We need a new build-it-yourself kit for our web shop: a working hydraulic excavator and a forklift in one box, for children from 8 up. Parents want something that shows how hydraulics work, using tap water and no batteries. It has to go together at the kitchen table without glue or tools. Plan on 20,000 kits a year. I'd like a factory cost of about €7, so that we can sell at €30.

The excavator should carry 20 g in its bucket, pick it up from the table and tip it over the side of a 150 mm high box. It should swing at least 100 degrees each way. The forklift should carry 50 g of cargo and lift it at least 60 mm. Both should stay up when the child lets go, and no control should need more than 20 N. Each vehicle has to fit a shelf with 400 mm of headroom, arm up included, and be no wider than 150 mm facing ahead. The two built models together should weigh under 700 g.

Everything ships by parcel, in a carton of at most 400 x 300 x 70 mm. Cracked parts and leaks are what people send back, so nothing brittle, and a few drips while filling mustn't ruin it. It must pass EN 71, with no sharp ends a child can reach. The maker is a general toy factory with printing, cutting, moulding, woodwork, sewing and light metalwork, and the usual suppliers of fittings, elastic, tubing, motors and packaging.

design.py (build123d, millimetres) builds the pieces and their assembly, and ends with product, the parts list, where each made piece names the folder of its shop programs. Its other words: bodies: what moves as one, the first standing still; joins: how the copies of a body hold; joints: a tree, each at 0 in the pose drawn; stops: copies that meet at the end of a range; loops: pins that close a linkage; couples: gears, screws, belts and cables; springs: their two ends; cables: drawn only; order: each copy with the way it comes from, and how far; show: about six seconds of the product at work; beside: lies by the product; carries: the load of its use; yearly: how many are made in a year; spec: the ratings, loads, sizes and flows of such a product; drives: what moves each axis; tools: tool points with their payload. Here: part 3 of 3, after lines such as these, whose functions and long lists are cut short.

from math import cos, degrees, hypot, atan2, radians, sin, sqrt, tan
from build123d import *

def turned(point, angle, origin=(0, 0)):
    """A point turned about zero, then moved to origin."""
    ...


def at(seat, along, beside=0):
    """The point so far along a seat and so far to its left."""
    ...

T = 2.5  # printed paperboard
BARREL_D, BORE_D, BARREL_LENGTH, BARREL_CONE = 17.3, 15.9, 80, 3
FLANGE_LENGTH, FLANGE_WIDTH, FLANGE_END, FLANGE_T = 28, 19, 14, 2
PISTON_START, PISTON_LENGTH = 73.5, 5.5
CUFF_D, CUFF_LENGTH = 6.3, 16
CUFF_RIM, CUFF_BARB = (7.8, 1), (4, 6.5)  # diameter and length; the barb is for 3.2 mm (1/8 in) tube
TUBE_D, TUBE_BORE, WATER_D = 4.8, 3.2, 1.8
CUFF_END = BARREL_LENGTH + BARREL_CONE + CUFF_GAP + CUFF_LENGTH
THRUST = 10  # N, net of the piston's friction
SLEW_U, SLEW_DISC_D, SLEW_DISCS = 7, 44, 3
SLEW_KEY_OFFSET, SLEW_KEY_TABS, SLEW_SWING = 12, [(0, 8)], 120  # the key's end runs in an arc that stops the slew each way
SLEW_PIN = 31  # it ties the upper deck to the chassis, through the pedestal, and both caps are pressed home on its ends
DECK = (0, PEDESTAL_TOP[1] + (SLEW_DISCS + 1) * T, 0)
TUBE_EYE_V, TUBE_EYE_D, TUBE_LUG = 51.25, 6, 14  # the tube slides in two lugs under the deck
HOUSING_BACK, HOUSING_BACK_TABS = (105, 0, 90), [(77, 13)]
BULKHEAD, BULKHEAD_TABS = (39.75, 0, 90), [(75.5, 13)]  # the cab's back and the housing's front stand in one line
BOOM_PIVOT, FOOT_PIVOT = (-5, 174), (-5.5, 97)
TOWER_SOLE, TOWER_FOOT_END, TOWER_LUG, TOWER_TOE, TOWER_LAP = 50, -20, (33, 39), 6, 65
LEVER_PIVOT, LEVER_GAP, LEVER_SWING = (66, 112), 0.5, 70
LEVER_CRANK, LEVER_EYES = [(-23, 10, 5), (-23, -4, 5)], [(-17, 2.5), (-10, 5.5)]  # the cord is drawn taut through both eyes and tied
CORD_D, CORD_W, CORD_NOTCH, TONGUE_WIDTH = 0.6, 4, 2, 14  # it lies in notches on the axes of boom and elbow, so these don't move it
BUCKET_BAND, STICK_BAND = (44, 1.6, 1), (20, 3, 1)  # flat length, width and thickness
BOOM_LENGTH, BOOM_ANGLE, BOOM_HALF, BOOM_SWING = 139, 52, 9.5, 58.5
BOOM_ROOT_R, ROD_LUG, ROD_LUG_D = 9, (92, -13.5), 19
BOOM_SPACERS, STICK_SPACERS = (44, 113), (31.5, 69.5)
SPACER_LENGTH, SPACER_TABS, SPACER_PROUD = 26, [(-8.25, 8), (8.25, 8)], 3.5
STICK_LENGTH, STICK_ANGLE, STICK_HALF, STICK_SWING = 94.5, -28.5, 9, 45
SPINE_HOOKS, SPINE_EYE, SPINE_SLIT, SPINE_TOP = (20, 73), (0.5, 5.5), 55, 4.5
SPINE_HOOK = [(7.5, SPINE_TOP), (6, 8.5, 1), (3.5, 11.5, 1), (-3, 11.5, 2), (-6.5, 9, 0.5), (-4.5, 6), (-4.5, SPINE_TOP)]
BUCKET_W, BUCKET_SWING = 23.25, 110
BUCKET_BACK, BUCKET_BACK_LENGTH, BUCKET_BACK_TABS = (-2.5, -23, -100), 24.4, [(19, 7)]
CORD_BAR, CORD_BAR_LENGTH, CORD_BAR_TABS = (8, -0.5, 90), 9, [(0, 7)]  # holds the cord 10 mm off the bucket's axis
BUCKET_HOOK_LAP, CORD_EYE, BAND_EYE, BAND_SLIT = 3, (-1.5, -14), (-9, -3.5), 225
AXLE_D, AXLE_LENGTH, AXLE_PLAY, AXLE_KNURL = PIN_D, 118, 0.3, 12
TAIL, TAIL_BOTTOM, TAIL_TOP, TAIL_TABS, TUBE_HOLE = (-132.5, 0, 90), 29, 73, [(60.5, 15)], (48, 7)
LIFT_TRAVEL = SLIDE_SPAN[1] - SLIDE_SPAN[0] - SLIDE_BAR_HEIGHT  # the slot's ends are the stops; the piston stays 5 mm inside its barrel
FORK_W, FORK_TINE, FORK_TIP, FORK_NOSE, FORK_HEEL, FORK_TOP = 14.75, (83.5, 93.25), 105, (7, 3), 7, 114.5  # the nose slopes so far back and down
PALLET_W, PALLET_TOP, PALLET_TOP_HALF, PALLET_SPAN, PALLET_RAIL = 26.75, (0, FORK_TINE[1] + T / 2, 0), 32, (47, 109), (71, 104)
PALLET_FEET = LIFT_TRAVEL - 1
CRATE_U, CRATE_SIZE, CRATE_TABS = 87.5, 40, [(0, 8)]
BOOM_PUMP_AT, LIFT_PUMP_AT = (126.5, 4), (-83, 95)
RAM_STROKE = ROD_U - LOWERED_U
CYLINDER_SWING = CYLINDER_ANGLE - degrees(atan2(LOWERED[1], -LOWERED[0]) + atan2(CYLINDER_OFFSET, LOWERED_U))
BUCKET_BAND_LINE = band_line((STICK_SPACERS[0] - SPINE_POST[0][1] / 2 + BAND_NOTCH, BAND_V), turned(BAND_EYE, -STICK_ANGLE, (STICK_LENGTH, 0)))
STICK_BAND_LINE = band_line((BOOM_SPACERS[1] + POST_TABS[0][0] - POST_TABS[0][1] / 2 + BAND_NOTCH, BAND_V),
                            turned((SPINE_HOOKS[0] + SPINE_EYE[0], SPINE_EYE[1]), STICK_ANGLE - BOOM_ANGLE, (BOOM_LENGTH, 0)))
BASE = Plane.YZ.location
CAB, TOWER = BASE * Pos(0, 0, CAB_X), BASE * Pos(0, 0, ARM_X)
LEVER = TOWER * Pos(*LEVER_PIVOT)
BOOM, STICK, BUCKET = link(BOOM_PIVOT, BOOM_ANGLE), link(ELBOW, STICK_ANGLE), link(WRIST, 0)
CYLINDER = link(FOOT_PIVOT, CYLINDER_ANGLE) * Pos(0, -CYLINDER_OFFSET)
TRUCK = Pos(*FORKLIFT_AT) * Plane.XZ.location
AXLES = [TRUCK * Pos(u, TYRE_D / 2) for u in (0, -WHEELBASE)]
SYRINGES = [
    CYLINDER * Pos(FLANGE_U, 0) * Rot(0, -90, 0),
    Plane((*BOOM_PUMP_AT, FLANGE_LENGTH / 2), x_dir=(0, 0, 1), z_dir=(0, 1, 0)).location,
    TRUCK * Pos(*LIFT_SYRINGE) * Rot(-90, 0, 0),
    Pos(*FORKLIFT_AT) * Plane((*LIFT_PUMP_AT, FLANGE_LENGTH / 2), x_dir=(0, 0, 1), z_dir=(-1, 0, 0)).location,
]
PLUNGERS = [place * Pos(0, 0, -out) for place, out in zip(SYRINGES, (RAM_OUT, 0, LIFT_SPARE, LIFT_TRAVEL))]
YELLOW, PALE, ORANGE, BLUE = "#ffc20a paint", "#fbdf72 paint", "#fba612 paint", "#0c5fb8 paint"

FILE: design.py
BOARD = {
    YELLOW: ["Chassis deck", "Upper deck", "Housing side", "Housing back", "Housing front", "Bonnet", "Cab side", "Cab front", "Cab roof", "Cab back", "Lever stand",
             "Bucket back", "Bucket floor", "Bucket side", "Cylinder front", "Cylinder back", "Tail plate", "Truck deck", "Body side", "Guard side", "Guard roof",
             "Windscreen", "Guard back", "Mast back", "Mast front", "Pallet top", "Pallet floor"],
    PALE: ["Tower cheek", "Tower web", "Boom stop", "Bucket lever", "Lever bar", "Boom side", "Root spacer", "Arm spacer", "Stick side", "Elbow link", "Elbow spacer", "Cross pin",
           "Bucket ear", "Bucket link", "Ear tie", "Bucket hook", "Cylinder side", "Cylinder foot", "Rod plate", "Mast side", "Mast foot", "Barrel collar", "Fork",
           "Disc seat", "Disc clamp", "Carriage face", "Slide bar", "Slide keeper", "Band post", "Stick spine", "Cord bar", "Guide shoe"],
    ORANGE: ["Strip guide"],
    BLUE: ["Cover side", "Cover strip", "Cover back"],
    "#2b2422 paint": ["Track band", "Track end"],
    "#39393b paint": ["Track wall", "Idler keeper", "Pedestal side", "Pedestal end", "Pedestal top", "Slew disc", "Slew key", "Pallet side"],
    "#96979a paint": ["Chassis end", "Frame plate", "Frame floor"],
    "#505c61 paint": ["Crate side", "Crate end", "Crate floor", "Crate lid"],
    "#5b86a6 paint": ["Operator", "Driver"],
}
SYRINGE = "syringe cylinder 10 ml, Luer slip"
MADE = [
    *[(name, "card", finish) for finish, names in BOARD.items() for name in names],
    *[(name, "ABS", "black plastic") for name in ("Rivet sleeve", "Pin cap", "Wheel spacer", "Rod spacer")],
    ("Rivet pin", "PA6", "black plastic"),
    ("Friction washer", "foam", "black rubber"),
    ("Hub", "ABS", "#d9780f plastic"),
    ("Tyre", "TPE", "black rubber"),
    *[(name, "cold-heading steel C10C", "nickel") for name in ("Axle", "Slew pin", "Rod pin", "Foot pin")],
]
PIECES = {
    **{name: {"folder": name.lower().replace(" ", "_"), "material": material, "finish": finish} for name, material, finish in MADE},
    "Syringe barrel": {"bought": SYRINGE, "material": "PP", "finish": "clear", "grams": 3.5},
    "Syringe plunger": {"bought": SYRINGE, "material": "HDPE", "finish": "#7fa9cc plastic", "grams": 3.5},
    "Syringe piston": {"bought": SYRINGE, "material": "rubber", "finish": "black rubber", "grams": 1},
    "Tube cuff": {"bought": "female Luer slip connector with barb for 3.2 mm bore tube", "material": "PP", "finish": "clear", "grams": 0.3},
    **{name: {"bought": "rubber band {} x {} x {} mm".format(*size), "material": "rubber NR", "finish": "#d9b36c plastic", "grams": 0.15}
       for name, size in (("Bucket band", BUCKET_BAND), ("Stick band", STICK_BAND))},
}


def copies(name, *numbers):
    return [f"{name}-{k}" for k in numbers or (1, 2)]


def ones(*names):
    return [f"{name}-1" for name in names]


def pressed(first, second):
    """Each of the first is pressed together with each of the second."""
    return [[a, b, "press"] for a in first for b in second]


def pressed_in_turn(first, second):
    return [[a, b, "press"] for a, b in zip(first, second)]


def spot(view, u=0, v=0, w=0):
    return list((view * Pos(u, v, w)).position)


def way(view, u, v, w=0):
    """A direction in a view."""
    return list(((view * Pos(u, v, w)).position - view.position).normalized())


def put(names, direction=None, travel=12):
    names = [names] if isinstance(names, str) else names
    return {"put": names, "from": list(direction), "travel": travel} if direction else {"put": names}


def from_sides(name, view, travel=12, numbers=(1, 2)):
    """A pair, each from its own side."""
    return [put(copy, way(view, 0, 0, side), travel) for copy, side in zip(copies(name, *numbers), (-1, 1))]


def group(name, *steps):
    return {"group": name, "steps": list(steps)}


def syringe(k):
    return [f"Syringe {part}-{k}" for part in ("barrel", "plunger", "piston")]


def cuff_on(k):
    return put(f"Tube cuff-{k}", way(SYRINGES[k - 1], 0, 0, 1), 2 * CUFF_LENGTH)


def tube_end(body, k, sense):
    return [body, spot(SYRINGES[k - 1], 0, 0, CUFF_END - CUFF_BARB[1]), way(SYRINGES[k - 1], 0, 0, sense)]


def piston_tip(body, k, sense):
    return [body, spot(PLUNGERS[k - 1], 0, 0, PISTON_START + PISTON_LENGTH + BARREL_CONE), way(PLUNGERS[k - 1], 0, 0, sense)]


def via(body, view, place, heading):
    return [body, spot(view, *place), way(view, *heading)]


UP, DOWN, LEFT, RIGHT, AHEAD, BEHIND = (0, 0, 1), (0, 0, -1), (1, 0, 0), (-1, 0, 0), (0, -1, 0), (0, 1, 0)  # as the excavator's driver sits
FORWARD, REARWARD, NEAR, FAR = LEFT, RIGHT, AHEAD, BEHIND  # the forklift's
WHEELS = {"front axle": (1, (1, 2)), "rear axle": (2, (3, 4))}
BODIES = {
    "table": ones("Chassis deck"),
    "upper": [*ones("Upper deck", "Housing back", "Housing front", "Bonnet", "Cab front", "Cab roof", "Cab back", "Operator", "Tower web", "Boom stop", "Lever stand",
                    "Slew pin", "Slew key", "Foot pin"), *copies("Housing side"), *copies("Cab side"), *copies("Tower cheek"), *copies("Slew disc", 1, 2, 3),
              *copies("Pin cap", 1, 2, 3, 4), *copies("Rivet sleeve", 1, 2, 3), *copies("Rivet pin", 1, 2, 3), "Friction washer-1"],
    "lever": ones("Bucket lever", "Lever bar"),
    "boom": [*copies("Boom side"), *copies("Strip guide"), *copies("Pin cap", 5, 6), *copies("Rod spacer"), *ones("Root spacer", "Arm spacer", "Rod pin", "Band post", "Stick band")],
    "stick": [*copies("Stick side"), *copies("Elbow link"), *copies("Strip guide", 3, 4), "Arm spacer-2", *ones("Elbow spacer", "Cross pin", "Stick spine", "Bucket band")],
    "bucket": [*copies("Bucket ear"), *copies("Bucket link"), *copies("Bucket side"), "Cross pin-2", *ones("Ear tie", "Cord bar", "Bucket back", "Bucket floor", "Bucket hook")],
    "cylinder": [*copies("Cylinder side"), *ones("Cylinder front", "Cylinder back", "Cylinder foot", "Syringe barrel", "Tube cuff")],
    "ram": [*syringe(1)[1:], *copies("Rod plate")],
    "boom pump": syringe(2)[1:],
    "carriage": [*syringe(3)[1:], *copies("Fork"), *copies("Guide shoe"), *copies("Slide keeper"), *ones("Disc seat", "Disc clamp", "Carriage face", "Slide bar")],
    "load": [*copies("Pallet side"), *copies("Crate side"), *copies("Crate end"), *ones("Pallet top", "Pallet floor", "Crate floor", "Crate lid")],
    "lift pump": syringe(4)[1:],
    **{name: [f"Axle-{k}", *copies("Hub", *ends), *copies("Tyre", *ends), *copies("Wheel spacer", *ends)] for name, (k, ends) in WHEELS.items()},
}

JOINS = [
    *pressed(copies("Track wall"), ["Chassis deck-1", *copies("Chassis end")]),
    *pressed_in_turn(copies("Track wall") * 2, copies("Track band", 1, 2, 3, 4)),
    *pressed_in_turn(copies("Track wall") * 2, copies("Track end", 1, 2, 3, 4)),
    *pressed(["Chassis end-1"], copies("Idler keeper")),
    *pressed(["Chassis end-2"], copies("Idler keeper", 3, 4)),
    *pressed(copies("Pedestal side"), [*ones("Chassis deck", "Pedestal top"), *copies("Pedestal end")]),
    *pressed(["Slew pin-1"], copies("Pin cap")),
    *pressed(["Slew key-1"], ["Upper deck-1", *copies("Slew disc", 1, 2, 3)]),
    *pressed(["Upper deck-1"], ["Pin cap-2", *copies("Housing side"), *copies("Tower cheek"), *ones("Cab front", "Housing front", "Lever stand")]),
    *pressed(copies("Housing side"), ones("Bonnet", "Housing back")),
    *pressed_in_turn(copies("Housing side"), ones("Housing front", "Cab back")),
    *pressed(copies("Cab side"), ones("Cab front", "Cab roof", "Cab back")),
    *pressed(ones("Cab back"), ones("Operator")),
    *pressed(copies("Tower cheek"), ones("Tower web", "Boom stop")),
    *pressed(ones("Tower cheek"), ones("Housing front")),
    *pressed_in_turn(copies("Tower cheek") * 2, [*copies("Rivet sleeve"), *copies("Pin cap", 3, 4)]),
    *[[f"Rivet pin-{k}", f"Rivet sleeve-{k}", "snap"] for k in (1, 2, 3)],
    *pressed(["Foot pin-1"], copies("Pin cap", 3, 4)),
    *pressed(["Lever stand-1"], ["Rivet sleeve-3", "Bonnet-1"]),
    *pressed(ones("Bucket lever"), ones("Lever bar")),
    *pressed(copies("Boom side"), [*ones("Root spacer", "Arm spacer"), *copies("Strip guide")]),
    *pressed(ones("Band post"), ones("Arm spacer")),
    *pressed_in_turn(copies("Boom side"), copies("Pin cap", 5, 6)),

    *pressed(["Rod pin-1"], copies("Pin cap", 5, 6)),
    *pressed(copies("Stick side"), ["Elbow spacer-1", "Arm spacer-2", *copies("Strip guide", 3, 4)]),
    *pressed(copies("Elbow link"), ones("Elbow spacer", "Cross pin")),
    *pressed(ones("Stick spine"), ["Elbow spacer-1", "Arm spacer-2"]),
    *pressed(copies("Bucket link"), ["Ear tie-1", "Cord bar-1", "Cross pin-2"]),
    *pressed(copies("Bucket ear"), ones("Ear tie", "Bucket floor")),
    *pressed(copies("Bucket side"), ones("Bucket back", "Bucket floor")),
    *pressed(ones("Bucket back", "Ear tie"), ones("Bucket hook")),
    *pressed(copies("Cylinder side"), ones("Cylinder front", "Cylinder back", "Cylinder foot")),
    *pressed(copies("Rod plate"), ones("Syringe plunger")),
    *pressed_in_turn(copies("Syringe barrel", 1, 2, 3, 4), copies("Tube cuff", 1, 2, 3, 4)),
    *pressed(copies("Frame plate"), ones("Mast back", "Tail plate", "Frame floor", "Truck deck")),
    *pressed(copies("Body side"), ones("Truck deck", "Tail plate", "Mast back")),
    *pressed(["Truck deck-1"], [*copies("Cover side"), *copies("Cover strip"), *copies("Guard side"), *ones("Cover back", "Driver")]),
    *pressed(copies("Guard side"), ones("Guard roof", "Windscreen", "Guard back")),
    *pressed(copies("Mast side"), ones("Mast back", "Mast front", "Mast foot")),
    *pressed(ones("Mast back", "Mast front"), ones("Mast foot")),
    *pressed(ones("Mast back"), ones("Barrel collar")),
    *pressed(copies("Fork"), ones("Disc seat", "Disc clamp", "Carriage face", "Slide bar")),
    *pressed(copies("Guide shoe"), ones("Disc seat", "Disc clamp")),
    *pressed(copies("Slide keeper"), ones("Slide bar")),
    *pressed(copies("Pallet side"), ones("Pallet top", "Pallet floor")),
    *pressed(ones("Crate floor"), [*copies("Crate side"), *copies("Crate end")]),
    *[["Crate lid-1", wall, "rests"] for wall in copies("Crate side")],
    *[[wall, "Pallet top-1", "rests"] for wall in copies("Crate side")],
    *[join for k, ends in WHEELS.values() for join in pressed([f"Axle-{k}"], copies("Hub", *ends))],
    *[[tyre, hub, "snap"] for tyre, hub in zip(copies("Tyre", 1, 2, 3, 4), copies("Hub", 1, 2, 3, 4))],
]

JOINTS = [
    {"name": "slew", "type": "hinge", "on": "table", "moves": "upper", "at": [0, SLEW_U, DECK[1]], "axis": UP, "range": [-SLEW_SWING, SLEW_SWING],
     "holds_by": ["Friction washer-1", "Chassis deck-1"]},
    {"name": "boom", "type": "hinge", "on": "upper", "moves": "boom", "at": spot(BOOM), "axis": RIGHT, "range": [-BOOM_SWING, 0]},
    # Its band holds the stick on its heel, against more than the bucket digs with; it gives way to a hand or an obstacle, and comes back.
    {"name": "stick", "type": "hinge", "on": "boom", "moves": "stick", "at": spot(STICK), "axis": RIGHT, "range": [0, STICK_SWING], "holds_by": "hand"},
    {"name": "bucket", "type": "hinge", "on": "stick", "moves": "bucket", "at": spot(BUCKET), "axis": RIGHT, "range": [0, BUCKET_SWING]},
    {"name": "bucket lever", "type": "hinge", "on": "upper", "moves": "lever", "at": spot(LEVER), "axis": LEFT, "range": [0, LEVER_SWING], "holds_by": "hand"},
    {"name": "cylinder foot", "type": "hinge", "on": "upper", "moves": "cylinder", "at": spot(TOWER, *FOOT_PIVOT), "axis": RIGHT, "range": [-CYLINDER_SWING, 0]},
    {"name": "ram", "type": "slide", "on": "cylinder", "moves": "ram", "at": spot(SYRINGES[0]), "axis": way(CYLINDER, 1, 0), "range": [-RAM_STROKE, 0]},
    {"name": "boom pump", "type": "slide", "on": "table", "moves": "boom pump", "at": spot(SYRINGES[1]), "axis": AHEAD, "range": [0, RAM_STROKE]},
    {"name": "fork lift", "type": "slide", "on": "table", "moves": "carriage", "at": spot(SYRINGES[2]), "axis": UP, "range": [-LIFT_TRAVEL, 0]},
    # The pallet only lies on the tines. With the forks right down it stands on the table, and they draw out of it or drive into it.
    {"name": "pallet", "type": "slide", "on": "carriage", "moves": "load", "at": spot(TRUCK, CRATE_U, FORK_TINE[1]), "axis": FORWARD, "range": [0, FORK_TIP - PALLET_SPAN[0] + 2 * T], "loose": True},
    {"name": "lift pump", "type": "slide", "on": "table", "moves": "lift pump", "at": spot(SYRINGES[3]), "axis": FORWARD, "range": [-LIFT_TRAVEL, 0]},
    *[{"name": name, "type": "hinge", "on": "table", "moves": name, "at": spot(axle), "axis": FAR} for name, axle in zip(WHEELS, AXLES)],
]

# The only supply is the hand. Each circuit is closed: hand syringe, cuff, 3.2 x 4.8 PVC tube, cuff, working syringe; 10 N is 0.5 bar.
# The excavator's tube leaves the cylinder through the deck and runs under it, in two eyes, to the rear. The forklift's arches over the mast and leaves by the tail.
# Each tube is pushed on its working cuff and threaded bare through hatch, eyes, notch and tail; the hand syringe's cuff and the water come last.
# Each circuit is filled with the boom raised or the forks lowered and the hand plunger shut, so a hard thumb ends in the hand syringe and not on the board.
# The clear nylon cord runs from the lever's crank through the axes of boom and elbow, along the spine's hooks and over the cord bar to the bucket's hook.
BOOM_TUBE = [
    tube_end("cylinder", 1, 1),
    *[via("upper", TOWER, (u, TUBE_EYE_V), (1, 0)) for u in (8, BULKHEAD[0], HOUSING_BACK[0] + T)],
    via("table", BASE, (160, FLANGE_LENGTH / 2 + 2, 25), (0, -0.1, 1)),
    via("table", BASE, (155, FLANGE_LENGTH / 2, BOOM_PUMP_AT[0] - 28), (0, 0, 1)),
    tube_end("table", 2, -1),
]
LIFT_TUBE = [
    tube_end("table", 3, 1),
    via("table", TRUCK, (-2, 239), (-1, 0)),
    via("table", TRUCK, (-26, 200), (0, -1)),
    via("table", TRUCK, (-24, 145), (0.1, -1)),
    via("table", TRUCK, (-2.5, 70), (0, -1)),
    via("table", TRUCK, (-24, TUBE_HOLE[0]), (-1, 0)),
    via("table", TRUCK, (TAIL[0] - 6, TUBE_HOLE[0]), (-1, 0)),
    via("table", TRUCK, (-225, 22, -50), (0, -0.2, -1)),
    tube_end("table", 4, -1),
]
CABLES = [
    *[{"d": TUBE_D, "finish": "clear", "through": tube} for tube in (BOOM_TUBE, LIFT_TUBE)],
    {"d": WATER_D, "finish": "clear", "through": [piston_tip("ram", 1, 1), *BOOM_TUBE, piston_tip("boom pump", 2, -1)]},
    {"d": WATER_D, "finish": "clear", "through": [piston_tip("carriage", 3, 1), *LIFT_TUBE, piston_tip("lift pump", 4, -1)]},
    {"d": CORD_D, "finish": "clear", "through": [
        via("lever", LEVER, (*LEVER_EYES[0], -T / 2 - CORD_D), (-1, 1.1, -0.05)),
        via("boom", BOOM, (0, T / 2 + CORD_D, CORD_W), (1, 0)),
        via("boom", BOOM, (BOOM_SPACERS[1] + SPACER_LENGTH / 2, T / 2 + CORD_D, CORD_W), (1, 0)),
        via("stick", STICK, (0, CORD_D * 2, CORD_W), (1, 0.5)),
        via("stick", STICK, (SPINE_HOOKS[1], SPINE_HOOK[1][1], T), (1, 0.1)),
        *[via("bucket", BUCKET, (*at(CORD_BAR, end * (CORD_BAR_LENGTH + CORD_D) / 2, -T / 2 - CORD_D), T), (end, -1)) for end in (1, -1)],
        via("bucket", BUCKET, (*CORD_EYE, T / 2 + CORD_D), (-1, -1))]},
]

ORDER = [
    # Undercarriage
    put("Chassis deck-1"),
    group("pedestal", put("Pedestal side-1"), put(copies("Pedestal end"), LEFT), put("Pedestal side-2", LEFT)),
    put("@pedestal", UP),
    put(copies("Chassis end"), DOWN),
    *from_sides("Track wall", BASE, 20),
    *from_sides("Idler keeper", BASE),
    *from_sides("Idler keeper", BASE, numbers=(3, 4)),
    put(copies("Track band"), DOWN),
    put(copies("Track band", 3, 4), UP),
    put(copies("Track end"), AHEAD),
    put(copies("Track end", 3, 4), BEHIND),
    put("Pedestal top-1", UP),
    group("turntable", put("Upper deck-1"), *[put(disc, DOWN) for disc in copies("Slew disc", 3, 2, 1)], put("Slew key-1", UP, 15), put("Pin cap-2", UP), put("Slew pin-1", DOWN)),
    put("@turntable", UP, SLEW_PIN),
    put("Friction washer-1", DOWN),
    put("Pin cap-1", DOWN),
    # Bucket and stick, built up from one side
    group("bucket", put("Bucket link-1"), put(["Ear tie-1", "Cord bar-1", "Cross pin-2"], RIGHT), put("Bucket hook-1", RIGHT, 20), put("Bucket link-2", RIGHT),
          *from_sides("Bucket ear", BUCKET), put("Bucket back-1", way(BUCKET, *turned((1, 0), BUCKET_BACK[2])), 40), put("Bucket floor-1", DOWN, 35)),
    group("stick", put("Elbow link-1"), put(ones("Elbow spacer", "Cross pin"), RIGHT, 15), put("Elbow link-2", RIGHT, 15), put("Stick side-1", LEFT),
          put("Arm spacer-2", RIGHT), put("@bucket", RIGHT, 45), put("Stick side-2", RIGHT, 20), put("Stick spine-1", way(STICK, 0, 1), 20),
          {"put": ["Bucket band-1"], "in_place": "threaded"}, put(copies("Strip guide", 3, 4), way(STICK, 0, -1), 8), *from_sides("Bucket side", BUCKET)),
    # Cylinder
    group("cylinder", put(syringe(1)), cuff_on(1), put("Cylinder foot-1", way(CYLINDER, -1, 0), 20), *from_sides("Cylinder side", CYLINDER),
          put("Cylinder front-1", way(CYLINDER, 0, -1)), put("Cylinder back-1", way(CYLINDER, 0, 1)), *from_sides("Rod plate", CYLINDER)),
    # The boom closes round the stick and takes the cylinder; the tower closes round both
    group("outer boom side", put("Boom side-2"), put("Rivet sleeve-1", LEFT)),
    group("arm", put("Boom side-1"), put("Rivet sleeve-2", RIGHT), put(ones("Root spacer", "Arm spacer"), RIGHT), put("@stick", RIGHT, 45), put("@outer boom side", RIGHT),
          put("Band post-1", way(BOOM, 0, 1), 20), {"put": ["Stick band-1"], "in_place": "threaded"},
          put(copies("Strip guide"), way(BOOM, 0, -1)), put("@cylinder", way(CYLINDER, -1, 0), 25),
          put("Pin cap-5", LEFT), put(copies("Rod spacer"), AHEAD, 15), put("Rod pin-1", RIGHT, 35), put("Pin cap-6", RIGHT)),
    group("tower", put("Tower cheek-1"), put(ones("Tower web", "Boom stop"), LEFT), put("@arm", LEFT, 45), put("Tower cheek-2", LEFT), *from_sides("Rivet pin", TOWER),
          put("Pin cap-3", RIGHT), put("Foot pin-1", LEFT, 40), put("Pin cap-4", LEFT)),
    {"put": ["@tower"], "path": [[0, -TOWER_TOE, 0], [0, 0, 30]]},
    # Housing, lever and cab
    put(ones("Housing front", "Housing back"), UP, 30),
    put("Lever stand-1", UP),
    put("Bonnet-1", UP, 40),
    put("Housing side-1", RIGHT),
    group("lever", put("Bucket lever-1"), put("Lever bar-1", LEFT)),
    put("@lever", way(LEVER, *turned((1, 0), 90 - LEVER_SWING / 2)), 25),
    put("Rivet sleeve-3", RIGHT),
    put("Rivet pin-3", LEFT),
    group("cab", put("Cab back-1"), put("Operator-1", AHEAD), put("Cab side-1", RIGHT), put("Cab front-1", LEFT, 70), put("Cab roof-1", LEFT, 70)),
    {"put": ["@cab"], "path": [[0, -5, 0], [80, 0, 0]]},
    put("Housing side-2", LEFT),
    put("Cab side-2", LEFT),
    put(syringe(2), UP),
    cuff_on(2),
    # Forklift: the mast closes round the syringe and the forks
    group("forks", put(syringe(3)), cuff_on(3), put("Disc clamp-1", REARWARD, 25), put("Disc seat-1", DOWN), *from_sides("Guide shoe", TRUCK), *from_sides("Fork", TRUCK)),
    group("forklift", put("Mast foot-1"), put(copies("Mast side"), UP), put("Mast back-1", REARWARD), put("Barrel collar-1", FORWARD, 30), put("@forks", FORWARD, 45),
          put("Mast front-1", FORWARD, 85), put("Slide bar-1", NEAR, 65), *from_sides("Slide keeper", TRUCK), put("Carriage face-1", FORWARD, 75),
          put("Frame plate-1", FAR), put(ones("Tail plate", "Frame floor"), NEAR), put("Frame plate-2", NEAR), put("Truck deck-1", UP, 80),
          *from_sides("Body side", TRUCK), put("Driver-1", UP)),
    put("@forklift", UP),
    group("guard", put("Guard side-1"), put(ones("Guard roof"), NEAR), put(ones("Windscreen", "Guard back"), NEAR), put("Guard side-2", NEAR)),
    put("Cover back-1", UP, 35),
    put(copies("Cover side"), UP, 35),
    put(copies("Cover strip"), UP, 35),
    put("@guard", UP, 95),
    put(copies("Axle"), NEAR, AXLE_LENGTH),
    *[step for ends in ((1, 2), (3, 4)) for step in from_sides("Wheel spacer", TRUCK, 35, ends)],
    *[step for k, side in enumerate((FAR, NEAR) * 2, 1) for step in (group(f"wheel {k}", put(f"Tyre-{k}"), put(f"Hub-{k}", side, 30)), put(f"@wheel {k}", side, 25))],
    put(syringe(4), UP),
    cuff_on(4),
    # Load
    group("pallet", put("Pallet floor-1"), *from_sides("Pallet side", TRUCK), put("Pallet top-1", UP, 15)),
    put("@pallet", FORWARD, 70),
    group("crate", put("Crate floor-1"), *from_sides("Crate side", TRUCK), put("Crate end-1", REARWARD), put("Crate end-2", FORWARD), put("Crate lid-1", UP)),
    put("@crate", UP),
]

product = {
    "name": "Hydraulic excavator and forklift kit",
    "yearly": 20000,
    "pieces": PIECES,
    "bodies": BODIES,
    "joins": JOINS,
    "joints": JOINTS,
    "loops": [{"between": ["ram", "boom"], "at": spot(BOOM, *ROD_LUG), "axis": RIGHT}],
    "stops": [
        *[{"joint": "slew", "at": end, "between": ["Slew key-1", "Pedestal top-1"]} for end in (-SLEW_SWING, SLEW_SWING)],
        {"joint": "boom", "at": 0, "between": ["Boom side-1", "Boom stop-1"]},
        *[{"joint": "stick", "at": end, "between": ["Stick side-1", "Boom side-1"]} for end in (0, STICK_SWING)],
        *[{"joint": "bucket", "at": end, "between": ["Bucket ear-1", "Stick side-1"]} for end in (0, BUCKET_SWING)],
        *[{"joint": "bucket lever", "at": end, "between": ["Bucket lever-1", "Bonnet-1"]} for end in (0, LEVER_SWING)],
        *[{"joint": "fork lift", "at": end, "between": ["Slide bar-1", "Mast side-1"]} for end in (0, -LIFT_TRAVEL)],
    ],
    "couples": [
        {"follows": "boom pump", "drive": "ram", "ratio": -1, "cable": True},
        {"follows": "lift pump", "drive": "fork lift", "ratio": 1, "cable": True},
        # A finger pushes the lever forward, and the cord tips the bucket; let go, the band curls it and draws the lever back.
        {"follows": "bucket", "drive": "bucket lever", "ratio": BUCKET_SWING / LEVER_SWING, "cable": True},
    ],
    "springs": [
        {"copy": "Bucket band-1", "from": ["stick", spot(STICK, *BUCKET_BAND_LINE[0][:2])], "to": ["bucket", spot(STICK, *at(*BUCKET_BAND_LINE))]},
        {"copy": "Stick band-1", "from": ["boom", spot(BOOM, *STICK_BAND_LINE[0][:2])], "to": ["stick", spot(BOOM, *at(*STICK_BAND_LINE))]},
    ],
    # The hand is the only power: a push lifts the boom, a pull lifts the forks, and the two pistons' friction holds either.
    "drives": [{"joint": joint, "by": syringe(k)[:2], "rated": THRUST, "peak": 1.5 * THRUST, "speed": 40} for joint, k in (("ram", 1), ("fork lift", 3))],
    "tools": [
        {"on": "Bucket floor-1", "at": spot(BUCKET, -25, -35), "payload_kg": 0.02},
        {"on": "Fork-1", "at": spot(TRUCK, CRATE_U, FORK_TINE[1]), "payload_kg": 0.05},
    ],
    "carries": [{"on": ["Bucket floor-1"], "newtons": 0.2}, {"on": ["Pallet top-1"], "newtons": 0.5}],
    "cables": CABLES,
    "order": ORDER,
    "beside": ["Syringe barrel-2", "Syringe barrel-4", "Truck deck-1"],
    "show": [
        {"move": {"ram": -RAM_STROKE, "bucket lever": LEVER_SWING, "fork lift": -PALLET_FEET}, "seconds": 1.7},
        {"move": {"bucket lever": 0}, "seconds": 0.7},
        {"move": {"ram": 0, "fork lift": 0}, "seconds": 1.7},
        {"move": {"slew": -40, "stick": STICK_SWING / 2}, "seconds": 0.7},
        {"move": {"bucket lever": LEVER_SWING}, "seconds": 0.7},
        {"move": {"slew": 0, "stick": 0, "bucket lever": 0}, "seconds": 0.9},
    ],
    "spec": {
        "grams": 600,
        "flows": [{"of": "water", "bar": 0.5, "in": spot(SYRINGES[k], 0, 0, CUFF_END - 1), "out": spot(SYRINGES[k], 0, 0, BARREL_LENGTH - 10), "bore": 1.5} for k in (0, 3)],
        "work": [
            {"drive": "ram", "by": "fluid", "out": "boom", "travel": BOOM_SWING, "newtons": 40, "rated": THRUST},
            {"drive": "fork lift", "by": "fluid", "out": "fork lift", "travel": LIFT_TRAVEL, "newtons": 0.5, "rated": THRUST},
            {"drive": "bucket lever", "by": "finger", "out": "bucket", "travel": BUCKET_SWING, "newtons": 15},
        ],
    },
}
